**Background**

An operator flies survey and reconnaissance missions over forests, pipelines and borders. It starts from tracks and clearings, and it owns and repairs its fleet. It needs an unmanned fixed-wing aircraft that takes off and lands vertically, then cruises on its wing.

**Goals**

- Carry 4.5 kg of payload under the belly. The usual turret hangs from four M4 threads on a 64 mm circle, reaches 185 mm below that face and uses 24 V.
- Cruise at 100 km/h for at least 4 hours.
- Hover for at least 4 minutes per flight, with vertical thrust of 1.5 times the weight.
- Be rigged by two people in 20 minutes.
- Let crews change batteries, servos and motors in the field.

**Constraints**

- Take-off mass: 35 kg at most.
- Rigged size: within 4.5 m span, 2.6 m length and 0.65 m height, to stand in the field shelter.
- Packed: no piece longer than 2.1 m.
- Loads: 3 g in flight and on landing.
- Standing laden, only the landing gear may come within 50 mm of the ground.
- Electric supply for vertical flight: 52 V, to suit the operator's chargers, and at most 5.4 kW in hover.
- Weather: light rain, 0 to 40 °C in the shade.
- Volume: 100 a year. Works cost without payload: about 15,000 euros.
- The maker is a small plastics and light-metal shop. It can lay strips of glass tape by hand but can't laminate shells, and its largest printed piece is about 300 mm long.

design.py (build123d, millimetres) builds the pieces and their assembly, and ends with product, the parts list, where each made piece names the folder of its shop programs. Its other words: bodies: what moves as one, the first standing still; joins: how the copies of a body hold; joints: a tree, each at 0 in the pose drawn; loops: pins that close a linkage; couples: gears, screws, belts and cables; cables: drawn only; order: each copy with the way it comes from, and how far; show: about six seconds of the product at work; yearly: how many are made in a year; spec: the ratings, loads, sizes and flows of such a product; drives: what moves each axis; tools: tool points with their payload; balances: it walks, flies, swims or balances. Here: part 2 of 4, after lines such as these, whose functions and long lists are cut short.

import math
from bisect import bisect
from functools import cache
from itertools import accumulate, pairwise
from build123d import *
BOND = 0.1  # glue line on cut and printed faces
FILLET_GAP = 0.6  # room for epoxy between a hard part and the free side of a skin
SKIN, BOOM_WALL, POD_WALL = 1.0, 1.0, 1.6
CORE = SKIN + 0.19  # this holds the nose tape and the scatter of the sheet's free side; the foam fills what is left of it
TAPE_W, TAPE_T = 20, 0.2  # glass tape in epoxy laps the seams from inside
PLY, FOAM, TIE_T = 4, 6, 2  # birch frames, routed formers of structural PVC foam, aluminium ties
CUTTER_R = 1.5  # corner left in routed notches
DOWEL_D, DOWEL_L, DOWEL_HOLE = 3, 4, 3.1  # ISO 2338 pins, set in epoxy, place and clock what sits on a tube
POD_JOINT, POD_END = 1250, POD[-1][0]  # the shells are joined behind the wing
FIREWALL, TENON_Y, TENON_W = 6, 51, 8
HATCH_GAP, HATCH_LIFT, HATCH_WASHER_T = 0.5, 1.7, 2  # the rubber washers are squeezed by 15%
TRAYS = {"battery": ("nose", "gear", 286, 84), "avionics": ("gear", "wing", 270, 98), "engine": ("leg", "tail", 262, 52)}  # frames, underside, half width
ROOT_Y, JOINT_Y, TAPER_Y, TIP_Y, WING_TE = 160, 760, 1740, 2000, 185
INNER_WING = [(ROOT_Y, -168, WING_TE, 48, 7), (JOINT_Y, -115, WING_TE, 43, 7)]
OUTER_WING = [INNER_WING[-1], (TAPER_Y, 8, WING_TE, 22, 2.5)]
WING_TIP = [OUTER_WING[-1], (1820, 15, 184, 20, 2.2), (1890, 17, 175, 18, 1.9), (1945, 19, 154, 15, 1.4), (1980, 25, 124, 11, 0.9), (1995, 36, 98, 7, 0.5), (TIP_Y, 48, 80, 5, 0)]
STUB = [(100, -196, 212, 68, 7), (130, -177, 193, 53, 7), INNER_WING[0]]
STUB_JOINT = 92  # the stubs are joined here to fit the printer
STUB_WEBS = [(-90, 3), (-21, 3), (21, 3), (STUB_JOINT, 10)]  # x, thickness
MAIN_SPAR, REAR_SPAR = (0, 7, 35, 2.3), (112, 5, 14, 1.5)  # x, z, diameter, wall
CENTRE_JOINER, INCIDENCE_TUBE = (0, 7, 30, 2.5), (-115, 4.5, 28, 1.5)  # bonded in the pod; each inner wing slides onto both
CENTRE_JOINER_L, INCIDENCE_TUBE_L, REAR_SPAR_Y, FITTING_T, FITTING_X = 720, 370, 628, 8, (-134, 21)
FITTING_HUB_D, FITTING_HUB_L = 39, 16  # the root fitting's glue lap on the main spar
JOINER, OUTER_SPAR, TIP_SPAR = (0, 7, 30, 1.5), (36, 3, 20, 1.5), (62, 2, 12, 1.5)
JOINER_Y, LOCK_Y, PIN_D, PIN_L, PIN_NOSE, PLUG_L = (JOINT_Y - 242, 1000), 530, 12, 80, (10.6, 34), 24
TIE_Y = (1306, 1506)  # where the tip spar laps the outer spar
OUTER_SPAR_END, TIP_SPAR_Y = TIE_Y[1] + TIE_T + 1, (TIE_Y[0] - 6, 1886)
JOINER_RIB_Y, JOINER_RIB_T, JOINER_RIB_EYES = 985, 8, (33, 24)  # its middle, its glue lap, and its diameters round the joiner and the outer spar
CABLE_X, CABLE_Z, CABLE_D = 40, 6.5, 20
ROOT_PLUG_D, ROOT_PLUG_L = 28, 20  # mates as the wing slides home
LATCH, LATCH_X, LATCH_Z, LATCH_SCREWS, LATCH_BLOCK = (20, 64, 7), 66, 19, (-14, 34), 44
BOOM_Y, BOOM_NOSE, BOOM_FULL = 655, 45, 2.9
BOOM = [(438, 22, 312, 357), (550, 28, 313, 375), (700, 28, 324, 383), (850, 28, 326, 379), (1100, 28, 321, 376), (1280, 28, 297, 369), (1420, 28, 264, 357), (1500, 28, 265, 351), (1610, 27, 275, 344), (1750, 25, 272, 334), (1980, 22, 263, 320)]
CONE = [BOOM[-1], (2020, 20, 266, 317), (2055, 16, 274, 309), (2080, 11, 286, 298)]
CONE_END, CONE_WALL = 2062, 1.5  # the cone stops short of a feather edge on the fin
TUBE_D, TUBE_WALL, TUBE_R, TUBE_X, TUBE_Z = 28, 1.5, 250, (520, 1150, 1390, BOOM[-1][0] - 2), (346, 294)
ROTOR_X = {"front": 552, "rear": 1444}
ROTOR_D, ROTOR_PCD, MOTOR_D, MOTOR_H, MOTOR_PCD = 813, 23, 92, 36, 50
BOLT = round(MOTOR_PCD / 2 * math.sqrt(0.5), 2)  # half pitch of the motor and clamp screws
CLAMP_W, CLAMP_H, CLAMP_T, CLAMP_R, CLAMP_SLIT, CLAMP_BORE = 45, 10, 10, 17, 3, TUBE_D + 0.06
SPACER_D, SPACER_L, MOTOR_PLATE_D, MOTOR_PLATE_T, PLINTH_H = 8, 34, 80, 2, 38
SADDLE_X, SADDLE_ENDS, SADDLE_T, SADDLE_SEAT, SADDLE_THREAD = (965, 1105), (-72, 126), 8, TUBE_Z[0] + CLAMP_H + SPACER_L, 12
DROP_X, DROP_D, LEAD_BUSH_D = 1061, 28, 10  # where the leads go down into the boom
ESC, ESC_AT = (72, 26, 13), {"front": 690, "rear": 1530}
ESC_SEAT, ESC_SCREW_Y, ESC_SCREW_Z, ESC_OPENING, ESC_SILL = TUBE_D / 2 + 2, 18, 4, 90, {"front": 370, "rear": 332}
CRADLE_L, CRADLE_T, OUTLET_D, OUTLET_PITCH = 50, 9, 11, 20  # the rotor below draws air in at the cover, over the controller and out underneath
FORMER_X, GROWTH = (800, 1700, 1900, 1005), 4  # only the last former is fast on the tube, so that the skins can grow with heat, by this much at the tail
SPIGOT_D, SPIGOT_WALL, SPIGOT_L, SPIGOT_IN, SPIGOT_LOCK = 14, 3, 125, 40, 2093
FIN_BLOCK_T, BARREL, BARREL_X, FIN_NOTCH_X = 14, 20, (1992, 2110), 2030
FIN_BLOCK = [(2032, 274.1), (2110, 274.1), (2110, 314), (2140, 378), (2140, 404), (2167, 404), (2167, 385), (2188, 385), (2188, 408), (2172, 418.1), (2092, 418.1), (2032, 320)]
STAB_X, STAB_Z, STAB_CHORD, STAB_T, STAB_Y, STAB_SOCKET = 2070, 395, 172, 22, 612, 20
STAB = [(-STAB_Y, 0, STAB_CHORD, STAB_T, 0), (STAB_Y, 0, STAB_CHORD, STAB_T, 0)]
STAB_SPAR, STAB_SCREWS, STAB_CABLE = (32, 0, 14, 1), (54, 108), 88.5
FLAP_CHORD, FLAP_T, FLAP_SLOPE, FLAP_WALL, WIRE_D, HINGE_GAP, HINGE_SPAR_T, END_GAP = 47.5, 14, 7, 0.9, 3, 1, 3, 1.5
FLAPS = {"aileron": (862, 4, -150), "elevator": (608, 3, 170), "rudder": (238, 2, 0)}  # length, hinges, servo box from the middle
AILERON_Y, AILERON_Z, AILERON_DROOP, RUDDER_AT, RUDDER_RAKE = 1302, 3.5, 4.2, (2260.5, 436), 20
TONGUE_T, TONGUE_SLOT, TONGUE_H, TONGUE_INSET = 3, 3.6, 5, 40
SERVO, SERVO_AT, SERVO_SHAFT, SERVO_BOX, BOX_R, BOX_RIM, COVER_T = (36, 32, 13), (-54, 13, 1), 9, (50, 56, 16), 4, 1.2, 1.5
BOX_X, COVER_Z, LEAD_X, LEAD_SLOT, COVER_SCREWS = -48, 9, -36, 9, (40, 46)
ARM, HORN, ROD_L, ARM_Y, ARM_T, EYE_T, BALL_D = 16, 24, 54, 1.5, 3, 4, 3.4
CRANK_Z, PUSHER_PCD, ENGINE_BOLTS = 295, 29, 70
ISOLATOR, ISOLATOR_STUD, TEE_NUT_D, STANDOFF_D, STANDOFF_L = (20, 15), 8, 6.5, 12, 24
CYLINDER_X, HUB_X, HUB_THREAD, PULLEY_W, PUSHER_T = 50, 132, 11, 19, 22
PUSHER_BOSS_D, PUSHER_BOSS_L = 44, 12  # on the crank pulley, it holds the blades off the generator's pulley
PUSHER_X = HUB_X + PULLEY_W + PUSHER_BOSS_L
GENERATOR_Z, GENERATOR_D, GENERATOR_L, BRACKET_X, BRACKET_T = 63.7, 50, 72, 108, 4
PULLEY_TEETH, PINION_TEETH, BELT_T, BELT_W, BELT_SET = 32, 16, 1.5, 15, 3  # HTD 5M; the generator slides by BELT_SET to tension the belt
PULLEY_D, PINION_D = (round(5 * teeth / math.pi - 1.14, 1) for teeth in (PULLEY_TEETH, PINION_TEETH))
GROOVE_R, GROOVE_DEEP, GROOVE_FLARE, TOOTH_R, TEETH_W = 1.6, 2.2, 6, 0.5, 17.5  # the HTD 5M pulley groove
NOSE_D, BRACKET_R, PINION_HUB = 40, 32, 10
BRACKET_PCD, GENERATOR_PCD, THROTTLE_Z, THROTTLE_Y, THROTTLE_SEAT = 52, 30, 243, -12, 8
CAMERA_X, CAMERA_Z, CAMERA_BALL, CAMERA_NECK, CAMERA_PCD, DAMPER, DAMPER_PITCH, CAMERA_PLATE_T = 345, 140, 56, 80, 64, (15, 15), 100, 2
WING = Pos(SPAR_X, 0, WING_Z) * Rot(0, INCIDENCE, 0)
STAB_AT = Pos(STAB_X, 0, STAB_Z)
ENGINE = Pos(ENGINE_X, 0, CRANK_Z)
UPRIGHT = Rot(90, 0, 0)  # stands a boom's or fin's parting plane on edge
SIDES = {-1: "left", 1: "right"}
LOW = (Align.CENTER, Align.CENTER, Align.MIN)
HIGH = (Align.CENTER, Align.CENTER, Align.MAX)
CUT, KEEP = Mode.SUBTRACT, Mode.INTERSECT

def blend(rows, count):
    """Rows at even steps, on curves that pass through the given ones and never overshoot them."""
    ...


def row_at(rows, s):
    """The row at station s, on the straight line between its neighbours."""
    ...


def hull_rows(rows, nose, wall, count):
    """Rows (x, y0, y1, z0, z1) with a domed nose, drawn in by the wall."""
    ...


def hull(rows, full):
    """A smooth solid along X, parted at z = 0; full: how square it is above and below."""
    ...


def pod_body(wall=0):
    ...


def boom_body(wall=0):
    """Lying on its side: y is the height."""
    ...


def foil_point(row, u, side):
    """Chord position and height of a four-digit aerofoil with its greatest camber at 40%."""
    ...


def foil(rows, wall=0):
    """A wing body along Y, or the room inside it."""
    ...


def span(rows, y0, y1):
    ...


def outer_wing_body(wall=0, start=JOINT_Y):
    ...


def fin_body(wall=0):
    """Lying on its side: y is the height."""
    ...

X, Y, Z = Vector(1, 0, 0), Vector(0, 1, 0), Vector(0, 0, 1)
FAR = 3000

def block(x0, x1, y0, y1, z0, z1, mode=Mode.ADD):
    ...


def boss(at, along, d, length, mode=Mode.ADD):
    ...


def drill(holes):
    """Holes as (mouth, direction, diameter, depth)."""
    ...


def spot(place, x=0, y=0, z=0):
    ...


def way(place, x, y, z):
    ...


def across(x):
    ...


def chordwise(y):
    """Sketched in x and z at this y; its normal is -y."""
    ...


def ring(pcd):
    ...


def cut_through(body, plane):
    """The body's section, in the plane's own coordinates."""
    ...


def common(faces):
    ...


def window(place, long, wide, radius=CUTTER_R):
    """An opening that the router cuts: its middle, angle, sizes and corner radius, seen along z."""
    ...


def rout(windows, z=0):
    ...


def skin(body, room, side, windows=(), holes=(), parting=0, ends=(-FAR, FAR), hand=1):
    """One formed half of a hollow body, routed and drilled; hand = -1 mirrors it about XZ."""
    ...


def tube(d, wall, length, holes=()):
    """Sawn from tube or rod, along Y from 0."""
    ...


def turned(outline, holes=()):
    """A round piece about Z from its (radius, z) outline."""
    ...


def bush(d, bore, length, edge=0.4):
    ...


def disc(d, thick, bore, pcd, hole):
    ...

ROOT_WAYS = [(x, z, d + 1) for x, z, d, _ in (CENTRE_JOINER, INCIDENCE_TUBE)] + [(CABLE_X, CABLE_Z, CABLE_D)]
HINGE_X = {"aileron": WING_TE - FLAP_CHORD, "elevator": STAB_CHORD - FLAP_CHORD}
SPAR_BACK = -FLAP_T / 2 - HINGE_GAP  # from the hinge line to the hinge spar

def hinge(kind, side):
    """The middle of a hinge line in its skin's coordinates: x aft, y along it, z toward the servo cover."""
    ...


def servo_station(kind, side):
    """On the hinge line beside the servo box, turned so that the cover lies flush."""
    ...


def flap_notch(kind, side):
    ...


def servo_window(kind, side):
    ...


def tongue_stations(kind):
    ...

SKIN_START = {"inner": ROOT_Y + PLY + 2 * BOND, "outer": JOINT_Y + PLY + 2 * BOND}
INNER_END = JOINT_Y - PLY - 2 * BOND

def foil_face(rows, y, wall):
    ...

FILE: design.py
def rib(outline, y, thick, holes, ends=(-FAR, FAR), notch=None):
    """A flat rib from y outward; holes as (x, z, diameter)."""
    with BuildPart() as part:
        with BuildSketch(chordwise(y + thick)):
            add(outline)
            with Locations((sum(ends) / 2, 0)):
                Rectangle(ends[1] - ends[0], FAR, mode=KEEP)
            for x, z, d in holes:
                with Locations((x, z)):
                    Circle(d / 2, mode=CUT)
            if notch:
                with Locations(notch[0]):
                    Rectangle(notch[1], 30, align=(Align.CENTER, Align.MIN), mode=CUT)
        extrude(amount=thick)
    return part.part


def seat(spar, play=0.2):
    return spar[0], spar[1], spar[2] + play


INNER_HOLES = [seat(MAIN_SPAR), seat(REAR_SPAR)]
AILERON_LEAD, CONNECTOR_D, CONNECTOR_L = (66, 5, 8), 16, 18


def make_root_rib():
    holes = [seat(FITTING_HUB), seat(INCIDENCE_TUBE, 1), (CABLE_X, CABLE_Z, ROOT_PLUG_D)]
    return rib(foil_face(INNER_WING, ROOT_Y + PLY / 2, 0), ROOT_Y + BOND, PLY, holes, notch=((LATCH_X, LATCH_Z), LATCH[0] + 2))


def spar_dowels(place, reach):
    """Holes from above and below toward the main spar's axis, in the coordinates of this place on the wing."""
    return [(spot(place, MAIN_SPAR[0], 0, MAIN_SPAR[1] + s * 22), way(place, 0, 0, -s), DOWEL_HOLE, reach) for s in SIDES]


def inside_skin(y, x, side):
    """Where a metal rib ends under the inner wing's upper (1) or lower (-1) skin."""
    row = row_at(INNER_WING, y)
    return x, side * (foil_point(row, (x - row[1]) / (row[2] - row[1]), side)[1] - SKIN - FILLET_GAP)


FITTING_Y = SKIN_START["inner"] + FITTING_T / 2
FITTING_OUTLINE = [(x, round(inside_skin(FITTING_Y, x, side)[1], 1)) for side in (1, -1) for x in (FITTING_X[0], -115, -90, -55, -25, 0, FITTING_X[1])[::-side]]
FITTING_BORES = [seat(MAIN_SPAR), seat(INCIDENCE_TUBE, 0.1), (-79, 5.8, 32), (-40.5, 6.8, 32)]
FITTING_HUB = (*MAIN_SPAR[:2], FITTING_HUB_D)
FITTING_DOWELS = spar_dowels(Pos(), 6)


def make_root_fitting():  # passes the main spar's torque, from the boom, to the pod's two tubes
    with BuildPart() as fitting:
        with BuildSketch(Plane.XZ):
            Polygon(*FITTING_OUTLINE, align=None)
        extrude(amount=FITTING_T / 2, both=True)
        with BuildSketch(Plane.XZ), Locations(FITTING_HUB[:2]):
            Circle(FITTING_HUB_D / 2)
        extrude(amount=FITTING_HUB_L / 2, both=True)
        ducts(*[(*bore, -FITTING_HUB_L, FITTING_HUB_L) for bore in FITTING_BORES])
        drill(FITTING_DOWELS)
    return fitting.part


def make_inner_joint_rib():
    return rib(foil_face(INNER_WING, INNER_END, 0), INNER_END + BOND, PLY, INNER_HOLES + [(*AILERON_LEAD[:2], CONNECTOR_D)])


def make_outer_joint_rib():
    return rib(foil_face(OUTER_WING, JOINT_Y + PLY, 0), JOINT_Y + BOND, PLY, [seat(JOINER), seat(OUTER_SPAR), (*REAR_SPAR[:2], PIN_D + 0.2), (*AILERON_LEAD[:2], CONNECTOR_D)])


JOINER_RIB_BORES = [seat(JOINER), seat(OUTER_SPAR)]
JOINER_RIB_X = (JOINER[0] - JOINER_RIB_EYES[0] / 2, OUTER_SPAR[0] + JOINER_RIB_EYES[1] / 2)


def joiner_rib_outline():
    with BuildSketch(mode=Mode.PRIVATE) as outline:
        for (x, z, _), d in zip(JOINER_RIB_BORES, JOINER_RIB_EYES):
            with Locations((x, z)):
                Circle(d / 2)
        make_hull()
    return outline.sketch


def make_joiner_rib():  # ties the joiner to the outer spar
    return rib(joiner_rib_outline(), -JOINER_RIB_T / 2, JOINER_RIB_T, JOINER_RIB_BORES)


def panel_room(panel, wall):
    if panel == "stabiliser":
        return foil(span(STAB, -STAB_Y, STAB_Y), wall)
    return outer_wing_body(wall, SKIN_START[panel]) if panel == "outer" else foil(span(INNER_WING, SKIN_START[panel], INNER_END), wall)


def make_nose_tape(panel, hand=1):  # behind a leading edge
    rows, *ends = {"inner": (INNER_WING, ROOT_Y + 6, JOINT_Y - 6), "outer": (OUTER_WING, JOINT_Y + 6, TAPER_Y - 2), "stabiliser": (STAB, 2 - STAB_Y, STAB_Y - 2)}[panel]
    with BuildPart() as tape:
        with BuildSketch():
            Polygon(*[(row_at(rows, y)[1] + side * 0.4 * TAPE_W, y) for side in (1, -1) for y in ends[::side]], align=None)
        extrude(amount=TAPE_W, both=True)
        add(panel_room(panel, CORE), mode=CUT)
        add(panel_room(panel, SKIN), mode=KEEP)
        if hand < 0:
            mirror(about=Plane.XZ, mode=Mode.REPLACE)
    return tape.part


def ducts(*rows):
    """Round ways along Y, as (x, z, diameter, from, to)."""
    drill([((x, y0, z), Y, d, y1 - y0) for x, z, d, y0, y1 in rows])


def control_room(kind, side):
    """Takes the servo box and the tails of the hinge tongues out of a core."""
    with Locations(servo_station(kind, side)):
        block(BOX_X - SERVO_BOX[0] / 2 - BOND, BOX_X + SERVO_BOX[0] / 2 + BOND, -SERVO_BOX[1] / 2 - BOND, SERVO_BOX[1] / 2 + BOND, COVER_Z - SERVO_BOX[2] - BOND, 30, CUT)
    with Locations(hinge(kind, side)):
        for y in tongue_stations(kind):
            block(SPAR_BACK - 9.5, SPAR_BACK, y - TONGUE_T, y + TONGUE_T, -TONGUE_H / 2 - BOND, TONGUE_H / 2 + BOND, CUT)


def make_inner_core(hand):
    bay = BOLT + SADDLE_T / 2 + BOND
    with BuildPart() as core:
        add(panel_room("inner", CORE))
        block(WING_TE - TAPE_W, FAR, -FAR, FAR, -FAR, FAR, CUT)  # the seam's glue fills the trailing edge
        block(FITTING_X[0] - BOND, FITTING_X[1] + BOND, ROOT_Y, FITTING_Y + FITTING_T / 2 + BOND, -FAR, FAR, CUT)
        block(SADDLE_ENDS[0] - 1, SADDLE_ENDS[1] + 2, BOOM_Y - bay, BOOM_Y + bay, -FAR, FAR, CUT)
        block(LATCH_X - LATCH[0] / 2 - 1 - BOND, LATCH_X + LATCH[0] / 2 + 1 + BOND, ROOT_Y, ROOT_Y + LATCH_BLOCK + BOND, LATCH_Z - 10 - BOND, FAR, CUT)
        block(CABLE_X - 6, AILERON_LEAD[0] + 6, BOOM_Y, JOINT_Y, 0, 17, CUT)
        ducts((*seat(MAIN_SPAR), ROOT_Y, JOINT_Y), (*seat(REAR_SPAR), REAR_SPAR_Y - BOND, JOINT_Y), (*seat(INCIDENCE_TUBE, 1), ROOT_Y, INCIDENCE_TUBE_L / 2 + 2), (*seat(FITTING_HUB), ROOT_Y, FITTING_Y + FITTING_HUB_L / 2 + BOND),
              (CABLE_X, CABLE_Z, CABLE_D, ROOT_Y, BOOM_Y), (CABLE_X, CABLE_Z, ROOT_PLUG_D, ROOT_Y, ROOT_Y + ROOT_PLUG_L + 1), (*AILERON_LEAD[:2], CONNECTOR_D, JOINT_Y - CONNECTOR_L - 1, JOINT_Y))
        drill([((0, LOCK_Y, MAIN_SPAR[1]), Z, 9, 40)])
        if hand < 0:
            mirror(about=Plane.XZ, mode=Mode.REPLACE)
    return core.part


def make_outer_core(hand):
    servo_y = AILERON_Y + FLAPS["aileron"][2] - SERVO_BOX[1] / 2
    with BuildPart() as core:
        add(panel_room("outer", CORE))
        with BuildSketch():  # the seam's glue fills the trailing edge and the tip
            Polygon((-FAR, JOINT_Y), *[(te - TAPE_W, y) for y, _, te, *_ in OUTER_WING[:1] + WING_TIP[:-2]], (-FAR, WING_TIP[-3][0]), align=None)
        extrude(amount=FAR, both=True, mode=KEEP)
        rout([flap_notch("aileron", 1)])
        control_room("aileron", 1)
        block(AILERON_LEAD[0] - 4, HINGE_X["aileron"] + LEAD_X + 5, servo_y - 32, servo_y, -1, 9, CUT)
        for y, thick, (x0, x1) in [(JOINER_RIB_Y - JOINER_RIB_T / 2, JOINER_RIB_T, JOINER_RIB_X)] + [(y, TIE_T, (OUTER_SPAR[0] - 13, TIP_SPAR[0] + 10)) for y in TIE_Y]:
            block(x0 - BOND, x1 + BOND, y - BOND, y + thick + BOND, -FAR, FAR, CUT)
        ducts((*seat(JOINER), JOINT_Y, JOINER_Y[1] + BOND), (*seat(OUTER_SPAR), JOINT_Y, OUTER_SPAR_END + BOND), (*seat(TIP_SPAR), TIP_SPAR_Y[0] - BOND, TIP_SPAR_Y[1] + BOND),
              (*REAR_SPAR[:2], PIN_D + 0.2, JOINT_Y, PIN_Y + PIN_L + BOND), (*AILERON_LEAD, JOINT_Y, servo_y - 20), (*AILERON_LEAD[:2], CONNECTOR_D, JOINT_Y, JOINT_Y + CONNECTOR_L + 1))
        if hand < 0:
            mirror(about=Plane.XZ, mode=Mode.REPLACE)
    return core.part


def make_spar_tie():  # passes the tip spar's load to the outer spar
    (x0, z0, _), (x1, z1, _) = holes = [seat(OUTER_SPAR), seat(TIP_SPAR)]
    with BuildSketch(mode=Mode.PRIVATE) as outline:
        SlotCenterPoint(((x0 + x1) / 2, (z0 + z1) / 2), (x1, z1), TIP_SPAR[2] + 6)
        with Locations((x0, z0)):
            Circle(OUTER_SPAR[2] / 2 + 2)
    return rib(outline.sketch, 0, TIE_T, holes)


def saddle_outline():
    edge = lambda x, side: spot(WING, x, 0, inside_skin(BOOM_Y + BOLT + SADDLE_T / 2, x, side)[1])
    top = [edge(x, 1) for x in (SADDLE_ENDS[1], 90, 55, 24, 0, -24, -50, SADDLE_ENDS[0])]
    low = [edge(x, -1) for x in (-30, 0, 30, 60)]
    return [(round(p.X, 1), round(p.Z, 1)) for p in top] + [(round(top[-1].X, 1), SADDLE_SEAT), (SADDLE_X[0] + 9, SADDLE_SEAT)] + [(round(p.X, 1), round(p.Z, 1)) for p in low] + [(SADDLE_X[1] - 9, SADDLE_SEAT), (round(top[0].X, 1), SADDLE_SEAT)]


SADDLE_BORES = [(spot(WING, x, 0, z).X, spot(WING, x, 0, z).Z, d) for x, z, d in INNER_HOLES + [(CABLE_X, CABLE_Z, CABLE_D + 5), (-33, 6, 18), (66, 6, 16)]]
SADDLE_TAPS = [((x, 0, SADDLE_SEAT), Z, 4, SADDLE_THREAD + 3) for x in SADDLE_X]
SADDLE_DOWELS = spar_dowels(WING, 6)


def make_saddle_rib():  # takes the boom's screws to the main spar, on which it is bonded and dowelled
    with BuildPart() as part:
        with BuildSketch(Plane.XZ):
            Polygon(*saddle_outline(), align=None)
            for x, z, d in SADDLE_BORES:
                with Locations((x, z)):
                    Circle(d / 2, mode=CUT)
        extrude(amount=SADDLE_T / 2, both=True)
        drill(SADDLE_TAPS + SADDLE_DOWELS)
    return part.part


def make_stub(hand, part):
    with BuildPart() as hollow:
        add(foil([(y - 3, le + 4, te - 28, t - 4, c) for y, le, te, t, c in STUB]))
        for x, thick in STUB_WEBS:
            block(x - thick / 2, x + thick / 2, -FAR, FAR, -FAR, FAR, CUT)
    with BuildPart() as stub:
        add(foil(STUB))
        add(hollow.part, mode=CUT)
        block(LATCH_X - LATCH[0] / 2 - 4, LATCH_X + LATCH[0] / 2 + 4, ROOT_Y - 26, ROOT_Y, LATCH_Z - 10, LATCH_Z + 3)
        boss((CABLE_X, ROOT_Y, CABLE_Z), -Y, ROOT_PLUG_D + 4, ROOT_PLUG_L + 3)
        block(LATCH_X - LATCH[0] / 2 - 0.5, LATCH_X + LATCH[0] / 2 + 0.5, ROOT_Y - 23, FAR, LATCH_Z, FAR, CUT)
        add(WING.inverse() * Pos(0, BOND, 0) * pod_body(), mode=CUT)
        drill([((x, ROOT_Y, z), -Y, d, ROOT_Y) for x, z, d in ROOT_WAYS] + [((CABLE_X, ROOT_Y, CABLE_Z), -Y, ROOT_PLUG_D + BOND, ROOT_PLUG_L), ((LATCH_X, ROOT_Y + LATCH_SCREWS[0], LATCH_Z), -Z, 2.3, 9)])
        aft = -1 if part == "front" else 1
        block(STUB_JOINT + aft * BOND / 2, aft * FAR, -FAR, FAR, -FAR, FAR, KEEP)
        if hand < 0:
            mirror(about=Plane.XZ, mode=Mode.REPLACE)
    return stub.part


def make_latch_block():
    with BuildPart() as part:
        with BuildSketch(Plane.XY.offset(LATCH_Z)), Locations((LATCH_X, 0)):
            RectangleRounded(LATCH[0] + 2, 2 * LATCH_BLOCK, CUTTER_R)
        extrude(amount=-10)
        block(-FAR, FAR, -FAR, PLY + 2 * BOND, 0, FAR, CUT)
        drill([((LATCH_X, LATCH_SCREWS[1], LATCH_Z), -Z, 2.3, 9)])
    return part.part


SPAR_Y, PIN_Y = ROOT_Y + BOND, JOINT_Y - PIN_NOSE[1]
SPAR_L, REAR_SPAR_L, JOINER_L, OUTER_SPAR_L = JOINT_Y - BOND - SPAR_Y, JOINT_Y - BOND - REAR_SPAR_Y, JOINER_Y[1] - JOINER_Y[0], OUTER_SPAR_END - JOINT_Y - BOND
DOWEL_Y = (FITTING_Y, BOOM_Y - BOLT, BOOM_Y + BOLT)
SPAR_HOLES = [((0, LOCK_Y - SPAR_Y, MAIN_SPAR[2] / 2), -Z, 4.5, 6)] + [((0, y - SPAR_Y, s * MAIN_SPAR[2] / 2), Z * -s, DOWEL_HOLE, 4) for y in DOWEL_Y for s in SIDES]
JOINER_HOLES = [((0, LOCK_Y - JOINER_Y[0], JOINER[2] / 2), -Z, 6, 6)]  # roomy: the plug is bonded in with the wing fitted and its screw in place
PLUG_D = JOINER[2] - 2 * JOINER[3] - 0.1
PLUG_TAP = [((PLUG_D / 2, 0, PLUG_L / 2), -X, 4, PLUG_D)]


def make_main_spar():
    return tube(*MAIN_SPAR[2:], SPAR_L, SPAR_HOLES)


def make_rear_spar():  # takes the outer wing's incidence pin to the saddle ribs
    return tube(*REAR_SPAR[2:], REAR_SPAR_L)


def make_centre_joiner():
    return tube(*CENTRE_JOINER[2:], CENTRE_JOINER_L)


def make_incidence_tube():
    return tube(*INCIDENCE_TUBE[2:], INCIDENCE_TUBE_L)


def make_joiner():
    return tube(*JOINER[2:], JOINER_L, JOINER_HOLES)


def make_outer_spar():
    return tube(*OUTER_SPAR[2:], OUTER_SPAR_L)


TIP_SPAR_L = TIP_SPAR_Y[1] - TIP_SPAR_Y[0]


def make_tip_spar():
    return tube(*TIP_SPAR[2:], TIP_SPAR_L)


PLUG_OUTLINE = bush(PLUG_D, 0, PLUG_L, 1)


def make_joiner_plug():
    return turned(PLUG_OUTLINE, PLUG_TAP)


PIN_OUTLINE = [(0, 0), (PIN_NOSE[0] / 2 - 1, 0), (PIN_NOSE[0] / 2, 2), (PIN_NOSE[0] / 2, PIN_NOSE[1]), (PIN_D / 2, PIN_NOSE[1] + 1.3), (PIN_D / 2, PIN_L - 1), (PIN_D / 2 - 1, PIN_L), (0, PIN_L)]


def make_incidence_pin():
    return turned(PIN_OUTLINE)


# ---------------------------------------------------------------- booms
def tube_z(x):
    return TUBE_Z[x > TUBE_X[1]]


def boom_holes(side):
    """In the lying half, whose y is the height."""
    edge = lambda x, up: (x, row_at(BOOM, x)[2 + (up > 0)] + 3 * up)
    holes = [((*edge(x, up), side * BOLT), Y * -up, SPACER_D + GROWTH, 26) for x in CLAMP_X for up in (1, -1)]
    holes += [((*edge(x + k * OUTLET_PITCH, -1), side * BOLT), Y, OUTLET_D, 26) for x in ESC_AT.values() for k in (-1, 0, 1)]
    return holes + [((*edge(x, up), 0), Y * -up, DROP_D, 10) for x, up in LEAD_WAYS]


CLAMP_X = [x + s * BOLT for x in ROTOR_X.values() for s in SIDES] + list(SADDLE_X)
LEAD_WAYS = [(DROP_X, 1)] + [(x, -1) for x in ROTOR_X.values()]  # in the top (1) or the underside (-1)


def esc_opening(end, gap=0):
    """A notch in the top of the lying skin."""
    return window(Pos(ESC_AT[end], ESC_SILL[end] + 30), ESC_OPENING - GROWTH * bool(gap), 60 - 2 * gap)


BOOM_WINDOWS = [esc_opening(end) for end in ESC_AT]


def boom_room():
    with BuildPart() as room:
        add(boom_body(BOOM_WALL))
        extrude(room.faces().sort_by(Axis.X)[-1], 1)
    return room.part


def make_boom_skin(side):
    return skin(boom_body(), boom_room(), side, BOOM_WINDOWS, boom_holes(side))


@cache
def boom_tapes():
    """The lengths of tape between the openings in the lying boom's seam, from the nose aft."""
    with BuildPart() as tape:
        add(boom_body(BOOM_WALL + BOND))
        block(0, BOOM[-1][0] - 1, -FAR, FAR, -TAPE_W / 2, TAPE_W / 2, KEEP)
        add(boom_body(BOOM_WALL + BOND + TAPE_T), mode=CUT)
        for x, up, long in [(x, up, DROP_D) for x, up in LEAD_WAYS] + [(x, 1, ESC_OPENING) for x in ESC_AT.values()]:
            block(x - long / 2 - 1, x + long / 2 + 1, tube_z(x), up * FAR, -FAR, FAR, CUT)
    return tape.solids().sort_by(Axis.X)


def make_boom_tape(k):
    return boom_tapes()[k]


CRANK = math.degrees(math.atan2(TUBE_Z[0] - TUBE_Z[1], TUBE_X[2] - TUBE_X[1]))
TUBE_PORT = ((DROP_X, 0, TUBE_Z[0] + TUBE_D / 2), -Z, LEAD_BUSH_D, 5)
TUBE_HOLES = [TUBE_PORT] + [((x, 0, tube_z(x) + TUBE_D / 2), -Z, DOWEL_HOLE, 3) for x in CLAMP_X]


def make_boom_tube():
    with BuildPart() as part:
        with BuildLine(Plane.XZ) as path:
            FilletPolyline(*[(x, TUBE_Z[k // 2]) for k, x in enumerate(TUBE_X)], radius=TUBE_R)
        with BuildSketch(across(TUBE_X[0])), Locations((0, TUBE_Z[0])):
            Circle(TUBE_D / 2)
            Circle(TUBE_D / 2 - TUBE_WALL, mode=CUT)
        sweep(path=path.line)
        drill(TUBE_HOLES)
    return part.part


CLAMP_HOLES = [((0, s * BOLT, CLAMP_H), -Z, 4.5, 2 * CLAMP_H) for s in SIDES] + [((0, 0, CLAMP_R), -Z, DOWEL_HOLE, 4)]
CLAMP_OUTLINE = [(s * y, s * t * z) for s in (1, -1) for t in (-1, 1) for y, z in [(7, CLAMP_R), (BOLT - 4.5, CLAMP_H), (CLAMP_W / 2, CLAMP_H)][::-t]]


def make_collar():
    with BuildPart() as collar:
        with BuildSketch(Plane.YZ):
            Polygon(*CLAMP_OUTLINE, align=None)
            Circle(CLAMP_BORE / 2, mode=CUT)
            Rectangle(CLAMP_W, CLAMP_SLIT, align=(Align.MIN, Align.CENTER), mode=CUT)
        extrude(amount=CLAMP_T / 2, both=True)
        drill(CLAMP_HOLES)
    return collar.part


SPACER_OUTLINE = bush(SPACER_D, 4.3, SPACER_L)


def make_spacer():
    return turned(SPACER_OUTLINE)


def make_motor_plate():
    return disc(MOTOR_PLATE_D, MOTOR_PLATE_T, 24, MOTOR_PCD, 4.5)


def plate_z(end):
    return tube_z(ROTOR_X[end]) - CLAMP_H - SPACER_L


def make_plinth(end):
    with BuildPart() as plinth:
        with BuildSketch(Plane.XZ):
            Ellipse(MOTOR_PLATE_D / 2, PLINTH_H)
            Ellipse(MOTOR_PLATE_D / 2 - 2.5, PLINTH_H - 2.5, mode=CUT)
            Rectangle(MOTOR_PLATE_D, PLINTH_H, align=Align.MIN, mode=KEEP)
        revolve(axis=Axis.Z)
        add(Pos(-ROTOR_X[end], 0, -plate_z(end)) * UPRIGHT * boom_body(-BOND), mode=CUT)
    return plinth.part


def make_saddle_fairing():
    wing = WING * Pos(0, -BOOM_Y, 0) * foil([(BOOM_Y + y, *row_at(INNER_WING, BOOM_Y - 26)[1:]) for y in (-40, 0, 40)])
    with BuildPart() as fairing:
        with BuildSketch(Plane.XY.offset(TUBE_Z[0] + 12)), Locations((sum(SADDLE_X) / 2 + 25, 0)):
            SlotOverall(260, 50)
            SlotOverall(256, 46, mode=CUT)
        extrude(amount=36)
        add(UPRIGHT * boom_body(-BOND), mode=CUT)
        add(Pos(0, 0, -0.3) * wing, mode=CUT)
        block(-FAR, FAR, -FAR, FAR, SADDLE_SEAT + 3, FAR, CUT)
    return fairing.part


CRADLE_TAPS = [((0, s * ESC_SCREW_Y, ESC_SEAT), -Z, 3, CRADLE_T) for s in SIDES]


def cradle_outline():
    with BuildSketch(mode=Mode.PRIVATE) as outline:
        Rectangle(CRADLE_L, ESC[1])
        Rectangle(10, 2 * ESC_SCREW_Y + 8)
        fillet(outline.vertices().filter_by_position(Axis.X, -6, 6), 3)
    return outline.sketch


def make_esc_cradle():  # leads the controller's heat into the boom's tube
    outline = cradle_outline()
    with BuildPart() as cradle:
        with BuildSketch(Plane.XY.offset(ESC_SEAT)):
            add(outline)
        extrude(amount=-CRADLE_T)
        boss((-CRADLE_L / 2, 0, 0), X, TUBE_D + 2 * BOND, CRADLE_L, CUT)
        drill(CRADLE_TAPS)
    return cradle.part


def make_esc_cover(end):  # flush with the boom, slotted for cooling air
    x, z, _, long, high, radius = esc_opening(end, HATCH_GAP)
    feet = [Vector(x, s * ESC_SCREW_Y, tube_z(x) + ESC_SEAT) for s in SIDES]
    with BuildPart() as cover:
        with BuildSketch(Plane.XZ), Locations((x, z)):
            RectangleRounded(long, high, radius)
        extrude(amount=40, both=True)
        add(UPRIGHT * boom_body(2), mode=CUT)
        for foot in feet:
            boss(foot, Z, 9, 60)
        add(UPRIGHT * boom_body(), mode=KEEP)
        with BuildSketch(Plane.XY.offset(ESC_SILL[end])), Locations((x, 0)), GridLocations(44, 6, 2, 4):
            SlotOverall(28, 3)
        extrude(amount=60, mode=CUT)
        drill([(foot + Z * up, Z, d, 60) for foot in feet for up, d in ((0, 3.3), (ESC_SCREW_Z, 6.2))])
    return cover.part


def make_former(k):
    x = FORMER_X[k]
    outline = common([cut_through(UPRIGHT * boom_body(BOOM_WALL + BOND), across(x + dx)) for dx in (0, FOAM)])
    with BuildPart() as former:
        with BuildSketch(across(x)):
            add(outline)
            with Locations(outline.bounding_box().center()):
                Rectangle(FAR, outline.bounding_box().size.Y - 3, mode=KEEP)  # flats for the seam tapes
            with Locations((0, tube_z(x))):
                Circle(TUBE_D / 2 + BOND, mode=CUT)
                if x < DROP_X:
                    with Locations((0, TUBE_D / 2 + 3)):
                        Rectangle(18, 30, align=(Align.CENTER, Align.MIN), mode=CUT)
        extrude(amount=FOAM)
    return former.part


BUSH_R, BUSH_BORE, BUSH_FLANGE = TUBE_D / 2 - TUBE_WALL - 0.05, SPIGOT_D + 0.1, 2
BUSH_OUTLINE = [(BUSH_BORE / 2, -SPIGOT_IN), (BUSH_R - 1, -SPIGOT_IN), (BUSH_R, 1 - SPIGOT_IN), (BUSH_R, 0), (TUBE_D / 2, 0), (TUBE_D / 2, BUSH_FLANGE), (BUSH_BORE / 2, BUSH_FLANGE)]
SPIGOT_TAP = [((SPIGOT_D / 2, SPIGOT_LOCK - TUBE_X[-1] + SPIGOT_IN, 0), -X, 3, SPIGOT_D / 2)]


def make_spigot_bush():
    return turned(BUSH_OUTLINE)


def make_spigot():
    return tube(SPIGOT_D, SPIGOT_WALL, SPIGOT_IN + SPIGOT_L, SPIGOT_TAP)


def make_tail_cone():
    rows = [(x + BOND, low, top, -w, w) for x, w, low, top in CONE]
    with BuildPart() as hollow:
        add(UPRIGHT * hull(hull_rows(rows, 0, CONE_WALL, 8), (BOOM_FULL,) * 2))
        block(BARREL_X[0] - GROWTH - 1, CONE_END - 6, -FAR, FAR, -FAR, FAR, KEEP)
    with BuildPart() as cone:
        add(UPRIGHT * hull(blend(rows, 8), (BOOM_FULL,) * 2))
        add(hollow.part, mode=CUT)
        add(Pos(-GROWTH, 0, 0) * UPRIGHT * fin_body(-BOND), mode=CUT)
        block(BARREL_X[0] - GROWTH, FAR, -BARREL / 2 - 0.15, BARREL / 2 + 0.15, TUBE_Z[1] - BARREL / 2 - 0.15, TUBE_Z[1] + BARREL / 2 + 0.15, CUT)
        block(CONE_END, FAR, -FAR, FAR, -FAR, FAR, CUT)
        drill([((TUBE_X[-1], 0, TUBE_Z[1]), X, d, depth) for d, depth in ((SPIGOT_D + 0.3, 30), (TUBE_D + 1, BUSH_FLANGE + GROWTH + 0.5))])
    return cone.part


# ---------------------------------------------------------------- tail
def fin_skin_cuts(hand, inner):
    """The lying fin's +z side faces to port."""
    side = hand if inner else -hand
    windows = [flap_notch("rudder", 1), window(Pos(FIN_NOTCH_X - 25, TUBE_Z[1]), 50, BARREL + 2 * BOND)] + [servo_window("rudder", hand)] * inner
    spots = [(STAB_X + x, STAB_Z, 10.5 if inner else 9) for x in STAB_SCREWS] + [(STAB_X + STAB_CABLE, STAB_Z, 8) if inner else (SPIGOT_LOCK, TUBE_Z[1], 9)]
    return side, windows, [((x, z, side * 16), Z * -side, d, 10) for x, z, d in spots]


def make_fin_skin(hand, inner):
    return skin(fin_body(), fin_body(SKIN), *fin_skin_cuts(hand, inner))


def make_fin_core():  # lying, like the skins
    x, z = STAB_X + STAB_CABLE, TUBE_Z[1]
    box = spot(servo_station("rudder", 1), LEAD_X, -SERVO_BOX[1] / 2)
    with BuildPart() as core:
        add(fin_body(CORE))
        rout([flap_notch("rudder", 1), window(hinge("rudder", 1) * Pos(BOX_X, 0), SERVO_BOX[0] + 2, SERVO_BOX[1] + 1)])
        block(0, BARREL_X[1] + BOND, z - BARREL / 2 - BOND, z + BARREL / 2 + BOND, -FAR, FAR, CUT)
        with BuildSketch():
            Polygon(*FIN_BLOCK, align=None)
            Polygon((BARREL_X[1], z - 7), (x + 16, z - 7), (box.X + 6, box.Y + 6), (box.X - 8, box.Y + 6), (x - 5, STAB_Z + 5), (x - 5, z + 14), (BARREL_X[1], z + 7), align=None)  # for the leads
        extrude(amount=FIN_BLOCK_T / 2 + BOND, both=True, mode=CUT)
        with Locations(hinge("rudder", 1)):
            for y in tongue_stations("rudder"):
                block(SPAR_BACK - 9.5, SPAR_BACK, y - TONGUE_T, y + TONGUE_T, -TONGUE_H / 2 - BOND, TONGUE_H / 2 + BOND, CUT)
        drill([((STAB_X + dx, STAB_Z, -BARREL), Z, d, 2 * BARREL) for dx, d in [(dx, 10.5) for dx in STAB_SCREWS] + [(STAB_CABLE, 9.5)]])
    return core.part


def make_fin_block():  # joins boom, fin and stabiliser
    with BuildPart() as part:
        with BuildSketch(Plane.XZ):
            Polygon(*FIN_BLOCK, align=None)
            Polygon((2046, 316), (2098, 316), (2125, 378), (2084, 378), align=None, mode=CUT)
        extrude(amount=FIN_BLOCK_T / 2, both=True)
        block(FIN_NOTCH_X + 1, BARREL_X[1], -BARREL / 2, BARREL / 2, TUBE_Z[1] - BARREL / 2, TUBE_Z[1] + BARREL / 2)
        with BuildSketch(Plane.XZ), Locations(((BARREL_X[0] + FIN_NOTCH_X - BOND) / 2, TUBE_Z[1])):
            RectangleRounded(FIN_NOTCH_X - BOND - BARREL_X[0], BARREL, CUTTER_R)
        extrude(amount=BARREL / 2, both=True)
        block(FIN_NOTCH_X - 3, FIN_NOTCH_X + 3, -9, 9, TUBE_Z[1] - 9, TUBE_Z[1] + 9)
        drill([((BARREL_X[0], 0, TUBE_Z[1]), X, SPIGOT_D + 0.3, 200), ((SPIGOT_LOCK, -BARREL, TUBE_Z[1]), Y, 3.5, 2 * BARREL)] + [((STAB_X + x, -BARREL, STAB_Z), Y, 4.5, 2 * BARREL) for x in STAB_SCREWS])
    return part.part


STAB_END, STAB_SPAR_L = HINGE_X["elevator"] + SPAR_BACK - HINGE_SPAR_T - BOND, 2 * (STAB_Y + STAB_SOCKET)


def stab_skin_windows(side):
    return [servo_window("elevator", s) for s in SIDES] * (side < 0)


def make_stab_skin(side):
    return skin(foil(span(STAB, -STAB_Y, STAB_Y)), foil(span(STAB, -STAB_Y - 1, STAB_Y + 1), SKIN), side, stab_skin_windows(side), ends=(-FAR, STAB_END))


def make_stab_core():
    with BuildPart() as core:
        add(panel_room("stabiliser", CORE))
        block(STAB_END, FAR, -FAR, FAR, -FAR, FAR, CUT)
        ducts((*seat(STAB_SPAR), -STAB_Y, STAB_Y))
        for side in SIDES:
            control_room("elevator", side)
            ducts((STAB_CABLE, 0, LEAD_SLOT, *sorted((side * STAB_Y, servo_station("elevator", side).position.Y))))
    return core.part


def make_stab_spar():
    return tube(*STAB_SPAR[2:], STAB_SPAR_L)


def make_stab_fitting(hand):
    fin = STAB_AT.inverse() * Pos(0, BOOM_Y - 0.15, 0) * UPRIGHT
    face = BOOM_Y - FIN_BLOCK_T / 2
    with BuildPart() as fitting:
        add(foil(span(STAB, STAB_Y + BOND, BOOM_Y - 2)))
        add(fin * fin_body(), mode=CUT)
        rudder = fin * hinge("rudder", 1)
        boss(spot(rudder, 6, -100), way(rudder, 0, 1, 0), 34, 200, CUT)
        for x in STAB_SCREWS:
            boss((x, face, 0), -Y, 10, 12)
        drill([((x, face, 0), -Y, d, depth) for x in STAB_SCREWS for d, depth in ((5, 8.5), (4.4, 12))])
        drill([((STAB_SPAR[0], STAB_Y, 0), Y, STAB_SPAR[2] + 2 * BOND, STAB_SOCKET + 0.5), ((STAB_CABLE, STAB_Y, 0), Y, 8, 50)])
        drill([((x, STAB_Y, 0), Y, d, depth) for x, d, depth in ((14, 10, 20), (53, 15, 20), (71, 15, 26), (106, 12, 20))])  # to save weight
        if hand < 0:
            mirror(about=Plane.XZ, mode=Mode.REPLACE)
    return fitting.part


# ---------------------------------------------------------------- engine installation
STANDOFF_OUTLINE = bush(STANDOFF_D, 5, STANDOFF_L)


def make_standoff():  # tapped M5 right through
    return turned(STANDOFF_OUTLINE)


def make_generator_bracket():
    with BuildPart() as bracket:
        with BuildSketch(across(BRACKET_X)):
            Circle(BRACKET_R)
            with Locations((0, GENERATOR_Z)):
                Circle(GENERATOR_D / 2)
            lean = math.asin((BRACKET_R - GENERATOR_D / 2) / GENERATOR_Z)
            Polygon(*[(s * r * math.cos(lean), z + r * math.sin(lean)) for s, r, z in ((1, BRACKET_R, 0), (1, GENERATOR_D / 2, GENERATOR_Z), (-1, GENERATOR_D / 2, GENERATOR_Z), (-1, BRACKET_R, 0))], align=None)
            Circle((NOSE_D + 0.3) / 2, mode=CUT)
            with Locations(*ring(BRACKET_PCD)):
                Circle(4.5 / 2, mode=CUT)
            with Locations((0, GENERATOR_Z)):
                SlotCenterToCenter(BELT_SET, 16.3, rotation=90, mode=CUT)
                with Locations(*ring(GENERATOR_PCD)):
                    SlotCenterToCenter(BELT_SET, 3.4, rotation=90, mode=CUT)
        extrude(amount=BRACKET_T)
    return bracket.part


def groove(d):
    """One flank of a groove that opens toward +X: the middles of its root and tip radii, and its normal into the tooth."""
    along = way(Rot(0, 0, GROOVE_FLARE), *X)
    normal, root = Z.cross(along), X * (d / 2 - GROOVE_DEEP + GROOVE_R)
    foot = root + normal * (GROOVE_R + TOOTH_R)
    return root, foot + along * (math.sqrt((d / 2 - TOOTH_R) ** 2 - foot.dot(normal) ** 2) - foot.dot(along)), normal

def toothed(outline, holes, d, teeth):
    """A pulley whose teeth run out at z = 0; the pair has one flange each, on opposite sides."""
    root, tip, normal = groove(d)
    flank = [root + normal * GROOVE_R, tip - normal * TOOTH_R, tip.normalized() * d / 2]
    pitch = [Vector(p.X, -p.Y) for p in flank[::-1]] + flank
    points = [spot(Rot(0, 0, 360 * k / teeth), *p) for k in range(teeth) for p in pitch]
    with BuildPart() as pulley:
        with BuildSketch():
            with BuildLine():
                for (a, b), radius in zip(pairwise(points + points[:1]), [-TOOTH_R, 0, GROOVE_R, 0, -TOOTH_R, -d / 2] * teeth):
                    if radius:
                        RadiusArc(a, b, radius)
                    else:
                        Line(a, b)
            make_face()
            Circle(outline[0][0], mode=CUT)
        extrude(amount=TEETH_W, dir=Z)
        add(turned([(outline[0][0], TEETH_W), *outline[3:]]))
        drill(holes)
    return pulley.part


PULLEY_RIM = PULLEY_D / 2 + 3
PULLEY_L = PULLEY_W + PUSHER_BOSS_L
PULLEY_OUTLINE = [(5.05, 0), (PULLEY_D / 2, 0), (PULLEY_D / 2, TEETH_W), (PULLEY_RIM, TEETH_W), (PULLEY_RIM, PULLEY_W), (PUSHER_BOSS_D / 2, PULLEY_W), (PUSHER_BOSS_D / 2, PULLEY_L), (5.05, PULLEY_L)]
PULLEY_HOLES = [((x, y, PULLEY_L), -Z, 5.5, PULLEY_L) for x, y in ring(PUSHER_PCD)]


def make_pulley():
    return toothed(PULLEY_OUTLINE, PULLEY_HOLES, PULLEY_D, PULLEY_TEETH)


PINION_RIM = PINION_D / 2 + 3
PINION_OUTLINE = [(4, 0), (PINION_D / 2, 0), (PINION_D / 2, TEETH_W), (PINION_RIM, TEETH_W), (PINION_RIM, PULLEY_W), (10, PULLEY_W), (10, PULLEY_W + PINION_HUB), (4, PULLEY_W + PINION_HUB)]
PINION_TAP = [((10, 0, PULLEY_W + PINION_HUB / 2), -X, 4, 10)]


def make_pinion():
    return toothed(PINION_OUTLINE, PINION_TAP, PINION_D, PINION_TEETH)


def make_pusher_washer():
    return disc(PUSHER_BOSS_D, 4, 10.3, PUSHER_PCD, 5.5)


def make_rotor_washer():
    return disc(36, 3, 10.3, ROTOR_PCD, 4.5)


def make_throttle_cradle():  # in the servo's coordinates
    with BuildPart() as cradle:
        block(-SERVO_SHAFT - 2, SERVO[0] - SERVO_SHAFT + 2, -SERVO[1] - 2, -8, -SERVO[2] / 2 - THROTTLE_SEAT, SERVO[2] / 2 + 2)
        block(-SERVO_SHAFT + 1, SERVO[0] - SERVO_SHAFT - 1, -SERVO[1] - 2, -8, -SERVO[2] / 2 - THROTTLE_SEAT + 2, -SERVO[2] / 2 - 2, CUT)
        block(-SERVO_SHAFT - BOND, SERVO[0] - SERVO_SHAFT + BOND, -SERVO[1] - BOND, 0, -SERVO[2] / 2 - BOND, SERVO[2] / 2 + BOND, CUT)
        block(0, SERVO[0], -SERVO[1] / 2 - LEAD_SLOT / 2, 0, -3, 3, CUT)  # the lead and its plug slide in with the servo
    return cradle.part


# ---------------------------------------------------------------- bought parts
HEADS = {"ISO4762": {2: (3.8, 2, 1.5), 3: (5.5, 3, 2.5), 4: (7, 4, 3), 5: (8.5, 5, 4)}, "ISO7380": {3: (5.7, 1.65, 2), 4: (7.6, 2.2, 2.5), 5: (9.5, 2.75, 3)}, "TAPPING": {2.2: (4.2, 1.8, 1.3), 2.9: (5.6, 2.4, 1.8)}}


def make_screw(name):
    standard, size = name.split()
    d, length = map(float, size.lstrip("M").split("x"))
    head, high, key = HEADS[standard][d]
    crown = [(head / 2, high * 0.9), (head * 0.45, high)] if standard == "ISO4762" else [(head / 2, high * 0.15), (head * 0.42, high * 0.55), (head * 0.25, high)]
    with BuildPart() as screw:
        add(turned([(0, -length), (d * 0.38, -length), (d / 2, d * 0.12 - length), (d / 2, 0), (head / 2, 0), *crown, (0, high)]))
        with BuildSketch(Plane.XY.offset(high)):
            RegularPolygon(key / 2, 6, major_radius=False)
        extrude(amount=-high / 2, mode=CUT)
    return screw.part


def make_hexagon(flats, bore, high):
    with BuildPart() as part:
        with BuildSketch():
            RegularPolygon(flats / 2, 6, major_radius=False)
            Circle(bore / 2, mode=CUT)
        extrude(amount=high)
    return part.part


def make_sleeve(d, bore, z0, z1):
    return turned([(bore / 2, z0), (d / 2, z0), (d / 2, z1), (bore / 2, z1)])


def make_case(size, edge=2):
    with BuildPart() as case:
        Box(*size, align=LOW)
        fillet(case.edges().filter_by(Axis.Z), edge * 1.5)
        chamfer(case.faces().sort_by(Axis.Z)[-1].edges(), edge / 2)
    return case.part


def make_servo():
    with BuildPart() as servo:
        block(-SERVO_SHAFT, SERVO[0] - SERVO_SHAFT, -SERVO[1], 0, -SERVO[2] / 2, SERVO[2] / 2)
        chamfer(servo.edges().filter_by(Axis.Y), 0.8)
        drill([((0, 0, 0), -Y, 6.1, 6.1)])
    return servo.part


def make_lever():
    """The servo's splined output with its arm; the carburettor's spindle has the same."""
    with BuildPart() as lever:
        with BuildSketch(chordwise(ARM_Y + ARM_T)):
            Circle(4.5)
            Polygon((3.5, 0), (2.8, ARM), (-2.8, ARM), (-3.5, 0), align=None)
            with Locations((0, ARM)):
                Circle(2.9)
                Circle(1, mode=CUT)
        extrude(amount=ARM_T)
        boss((0, ARM_Y, 0), -Y, 6, 6 + ARM_Y)
    return lever.part


def make_pushrod():
    with BuildPart() as rod:
        boss((0, EYE_T / 2, 0), X, 2, ROD_L)
        for x, along in ((0, X), (ROD_L, -X)):
            boss((x, 0, 0), Y, 7, EYE_T)
            boss((x, EYE_T / 2, 0), along, 3.6, 14)
        drill([((x, 0, 0), Y, BALL_D + 0.1, EYE_T) for x in (0, ROD_L)])
    return rod.part


def make_link_ball():
    return make_sleeve(BALL_D, 2.05, -BOND, EYE_T + BOND)


ROTOR_SEAT, ROTOR_HUB = -MOTOR_H - 4, 10


def make_motor_stator():
    with BuildPart() as stator:
        add(turned([(6.1, 0), (MOTOR_D / 2 - 2, 0), (MOTOR_D / 2, -2), (MOTOR_D / 2, -6), (31, -6), (31, -11), (16, -11), (16, -17), (27, -17), (27, -23), (16, -23), (16, -30), (6.1, -30)]))
        with BuildSketch(Plane.XY.offset(-12)):
            Circle(28)
            Circle(25, mode=CUT)
            with PolarLocations(33.5, 24):
                Rectangle(12.6, 5.5)
        extrude(amount=-16)
        drill([((x, y, 0), -Z, 4, 10) for x, y in ring(MOTOR_PCD)])
    return stator.part


def make_motor_bell():
    outline = [(0, -2), (6, -2), (6, -30.1), (9, -30.1), (9, -32), (43, -32), (43, -28), (40.4, -28), (40.4, -12), (43, -12), (43, -7), (MOTOR_D / 2, -7), (MOTOR_D / 2, 3 - MOTOR_H), (MOTOR_D / 2 - 3, -MOTOR_H),
               (18, -MOTOR_H), (18, ROTOR_SEAT), (5, ROTOR_SEAT), (5, ROTOR_SEAT - ROTOR_HUB - 2), (0, ROTOR_SEAT - ROTOR_HUB - 2)]
    vents = [((30 * math.cos(k * math.pi / 4), 30 * math.sin(k * math.pi / 4), -31), -Z, 14, 6) for k in range(8)]
    return turned(outline, vents + [((x, y, ROTOR_SEAT), Z, 4, 8) for x, y in ring(ROTOR_PCD)])


def make_propeller(d, hub, thick, pcd, hole, pitch, hand):
    """Two twisted blades along X, on a hub about Z that lies between 0 and -thick."""
    sections = []
    for r, chord, depth in ((0.03, 0.034, 0.9), (0.1, 0.036, 0.85), (0.2, 0.066, 0.7), (0.32, 0.086, 0.6), (0.46, 0.08, 0.5), (0.62, 0.066, 0.42), (0.78, 0.05, 0.33), (0.92, 0.034, 0.24), (1, 0.016, 0.15)):
        twist = hand * math.degrees(math.atan(pitch / (math.pi * d * r))) * min((r / 0.32) ** 3, 1)
        a, b = max(chord * d, thick * 1.3 * (r < 0.2)) / 2, depth * min(thick, 14) / 2
        place = Pos(r * d / 2, 0, 0) * Rot(twist, 0, 0)
        halves = [[spot(place, 0, s * a * math.cos(k * math.pi / 6), s * b * math.sin(k * math.pi / 6)) for k in range(7)] for s in SIDES]
        sections.append(Wire([Edge.make_spline(points, parameters=list(range(7))) for points in halves]))
    blade = Solid.make_loft(sections)
    with BuildPart() as propeller:
        Cylinder(hub / 2, thick, align=HIGH)
        with Locations((0, 0, -thick / 2)), PolarLocations(0, 2):
            add(blade)
        drill([((0, 0, 0), -Z, 10.1, thick)] + [((x, y, 0), -Z, hole, thick) for x, y in ring(pcd)])
    return propeller.part


def make_esc():
    with BuildPart() as esc:
        Box(*ESC, align=LOW)
        with Locations((0, 0, ESC[2])), GridLocations(0, 4, 1, 5):
            Box(ESC[0] - 12, 2, 3, align=HIGH, mode=CUT)
    return esc.part


THROTTLE_SERVO = Plane((POD_END + FIREWALL + 2 * BOND + SERVO[2] / 2 + THROTTLE_SEAT, THROTTLE_Y, THROTTLE_Z), x_dir=Z, z_dir=X).location
SPINDLE = Pos(ROD_L, 0, 0) * THROTTLE_SERVO
HEAD_Y, SILENCER = 112, (72, -60, 40)


def make_engine():
    spindle = spot(ENGINE.inverse() * SPINDLE)
    with BuildPart() as engine:
        with BuildSketch(Plane.YZ):
            RectangleRounded(ENGINE_BOLTS + 16, ENGINE_BOLTS + 16, 8)
            with GridLocations(ENGINE_BOLTS, ENGINE_BOLTS, 2, 2):
                Circle(5.5 / 2, mode=CUT)
        extrude(amount=5)
        for x, d, length in ((5, 62, 78), (83, 46, 16), (BRACKET_X - 9, 62, 9), (BRACKET_X, NOSE_D, 10)):
            boss((x, 0, 0), X, d, length)
        for s in SIDES:
            x = CYLINDER_X + 5 * s
            boss((x, 0, 0), Y * s, 42, HEAD_Y)
            for y in range(46, HEAD_Y - 4, 7):
                with BuildSketch(chordwise(s * y)), Locations((x, 0)):
                    RectangleRounded(62, 60, 16)
                extrude(amount=1, both=True)
            boss((x, s * SILENCER[0], 0), -Z, 20, -SILENCER[1] - SILENCER[2] / 2)
        block(spindle.X - 14, spindle.X + 16, THROTTLE_Y, THROTTLE_Y + 28, -68, -20)
        boss((spindle.X + 1, THROTTLE_Y + 14, -68), -Z, 24, 16)
        drill([((spindle.X + 1, THROTTLE_Y + 14, -84), Z, 18, 20), (spindle, Y, 6.1, 6.1), ((20, 0, 0), X, 15.1, 100)] + [((BRACKET_X, y, z), -X, 4, 9) for y, z in ring(BRACKET_PCD)])
    return engine.part


def make_crank():
    end = PUSHER_X + PUSHER_T + 3
    return turned([(0, 20.1), (7.5, 20.1), (7.5, BRACKET_X + 10.1), (19.5, BRACKET_X + 10.1), (19.5, HUB_X), (5, HUB_X), (5, end), (0, end)], [((x, y, HUB_X), -Z, 5, HUB_THREAD) for x, y in ring(PUSHER_PCD)])


def make_silencer():
    with BuildPart() as silencer:
        boss((-42, 0, 0), X, SILENCER[2], 84)
        fillet(silencer.edges().filter_by(GeomType.CIRCLE), 8)
        boss((24, 0, 0), (1, 0, -1), 14, 46)
        drill([(Vector(24, 0, 0) + Vector(1, 0, -1).normalized() * 46, (-1, 0, 1), 12, 20)])
    return silencer.part


def make_generator():
    outline = [(4.1, 0), (8, 0), (8, 3), (4.1, 3), (4.1, -50), (0, -50), (0, -GENERATOR_L), (GENERATOR_D / 2 - 3, -GENERATOR_L), (GENERATOR_D / 2, 3 - GENERATOR_L), (GENERATOR_D / 2, 0), (8, 0)]
    return turned(outline[2:], [((x, y, 0), -Z, 3, 8) for x, y in ring(GENERATOR_PCD)])


def make_generator_shaft():
    end = HUB_X + PULLEY_W - BRACKET_X
    with BuildPart() as shaft:
        boss((0, 0, -49.9), Z, 7.96, 49.9 + end)
        block(3.5, 5, -5, 5, 12, end, CUT)
    return shaft.part


def make_band(corners, thick, wide):
    """A belt or strap round circles (y, z, radius), across X."""
    def outline(grow):
        with BuildSketch(mode=Mode.PRIVATE) as shape:
            with BuildLine():
                turns = [math.atan2(b[1] - a[1], b[0] - a[0]) - math.acos((a[2] - b[2]) / math.dist(a[:2], b[:2])) for a, b in pairwise(corners + corners[:1])]
                arcs = [CenterArc((y, z), r + grow, math.degrees(turns[k - 1]), math.degrees(turns[k] - turns[k - 1]) % 360) for k, (y, z, r) in enumerate(corners)]
                for a, b in pairwise(arcs + arcs[:1]):
                    Line(a @ 1, b @ 0)
            make_face()
        return shape.sketch

    outer, inner = outline(thick), outline(0)
    with BuildPart() as band:
        with BuildSketch(Plane.YZ):
            add(outer)
            add(inner, mode=CUT)
        extrude(amount=wide / 2, both=True)
    return band.part


def make_bobbin(size, d, stud=0):
    """A rubber mount, with a stud or else a socket at each end."""
    (wide, high), out = size, stud or -6
    return turned([(0, -out), (d / 2, -out), (d / 2, 0), (wide / 2, 0), (wide / 2, 2), (wide / 2 - 1.5, high / 2), (wide / 2, high - 2), (wide / 2, high), (d / 2, high), (d / 2, high + out), (0, high + out)])


def make_tee_nut():  # without its prongs
    return turned([(2.5, -1), (7.5, -1), (7.5, 0), (TEE_NUT_D / 2, 0), (TEE_NUT_D / 2, FIREWALL - 0.5), (2.5, FIREWALL - 0.5)])


CAMERA_TOP = TRAYS["battery"][2] - DAMPER[1] - CAMERA_PLATE_T
CAMERA_PAN = CAMERA_BALL + 16  # above the tilt axis


def make_camera_base():
    top, r = CAMERA_TOP - CAMERA_Z, CAMERA_NECK / 2
    return turned([(0, top), (r, top), (r, CAMERA_PAN + 0.5), (15.1, CAMERA_PAN + 0.5), (15.1, CAMERA_PAN + 20.1), (0, CAMERA_PAN + 20.1)], [((x, y, top), -Z, 4, 9) for x, y in ring(CAMERA_PCD)])


def make_camera_yoke():
    with BuildPart() as yoke:
        Sphere(CAMERA_BALL + 4)
        boss((0, 0, 0), Z, 2 * CAMERA_BALL + 4, CAMERA_PAN)
        chamfer(yoke.edges().filter_by(GeomType.CIRCLE).sort_by(Axis.Z)[-1], 12)
        block(-FAR, FAR, -38, 38, -FAR, CAMERA_BALL + 2, CUT)
        boss((0, 0, CAMERA_PAN), Z, 30, 20)
        drill([((0, -50.1, 0), Y, 20.1, 100.2)])
    return yoke.part


LENSES = [((0, -12, 6), 36), ((0, 20, -10), 22)]


def make_camera_ball():
    with BuildPart() as ball:
        Sphere(CAMERA_BALL)
        block(-CAMERA_BALL + 10, FAR, -37.5, 37.5, -FAR, FAR, KEEP)
        boss((0, -50, 0), Y, 20, 100)
        drill([(Vector(at) - X * CAMERA_BALL, X, d, 14) for at, d in LENSES])
    return ball.part
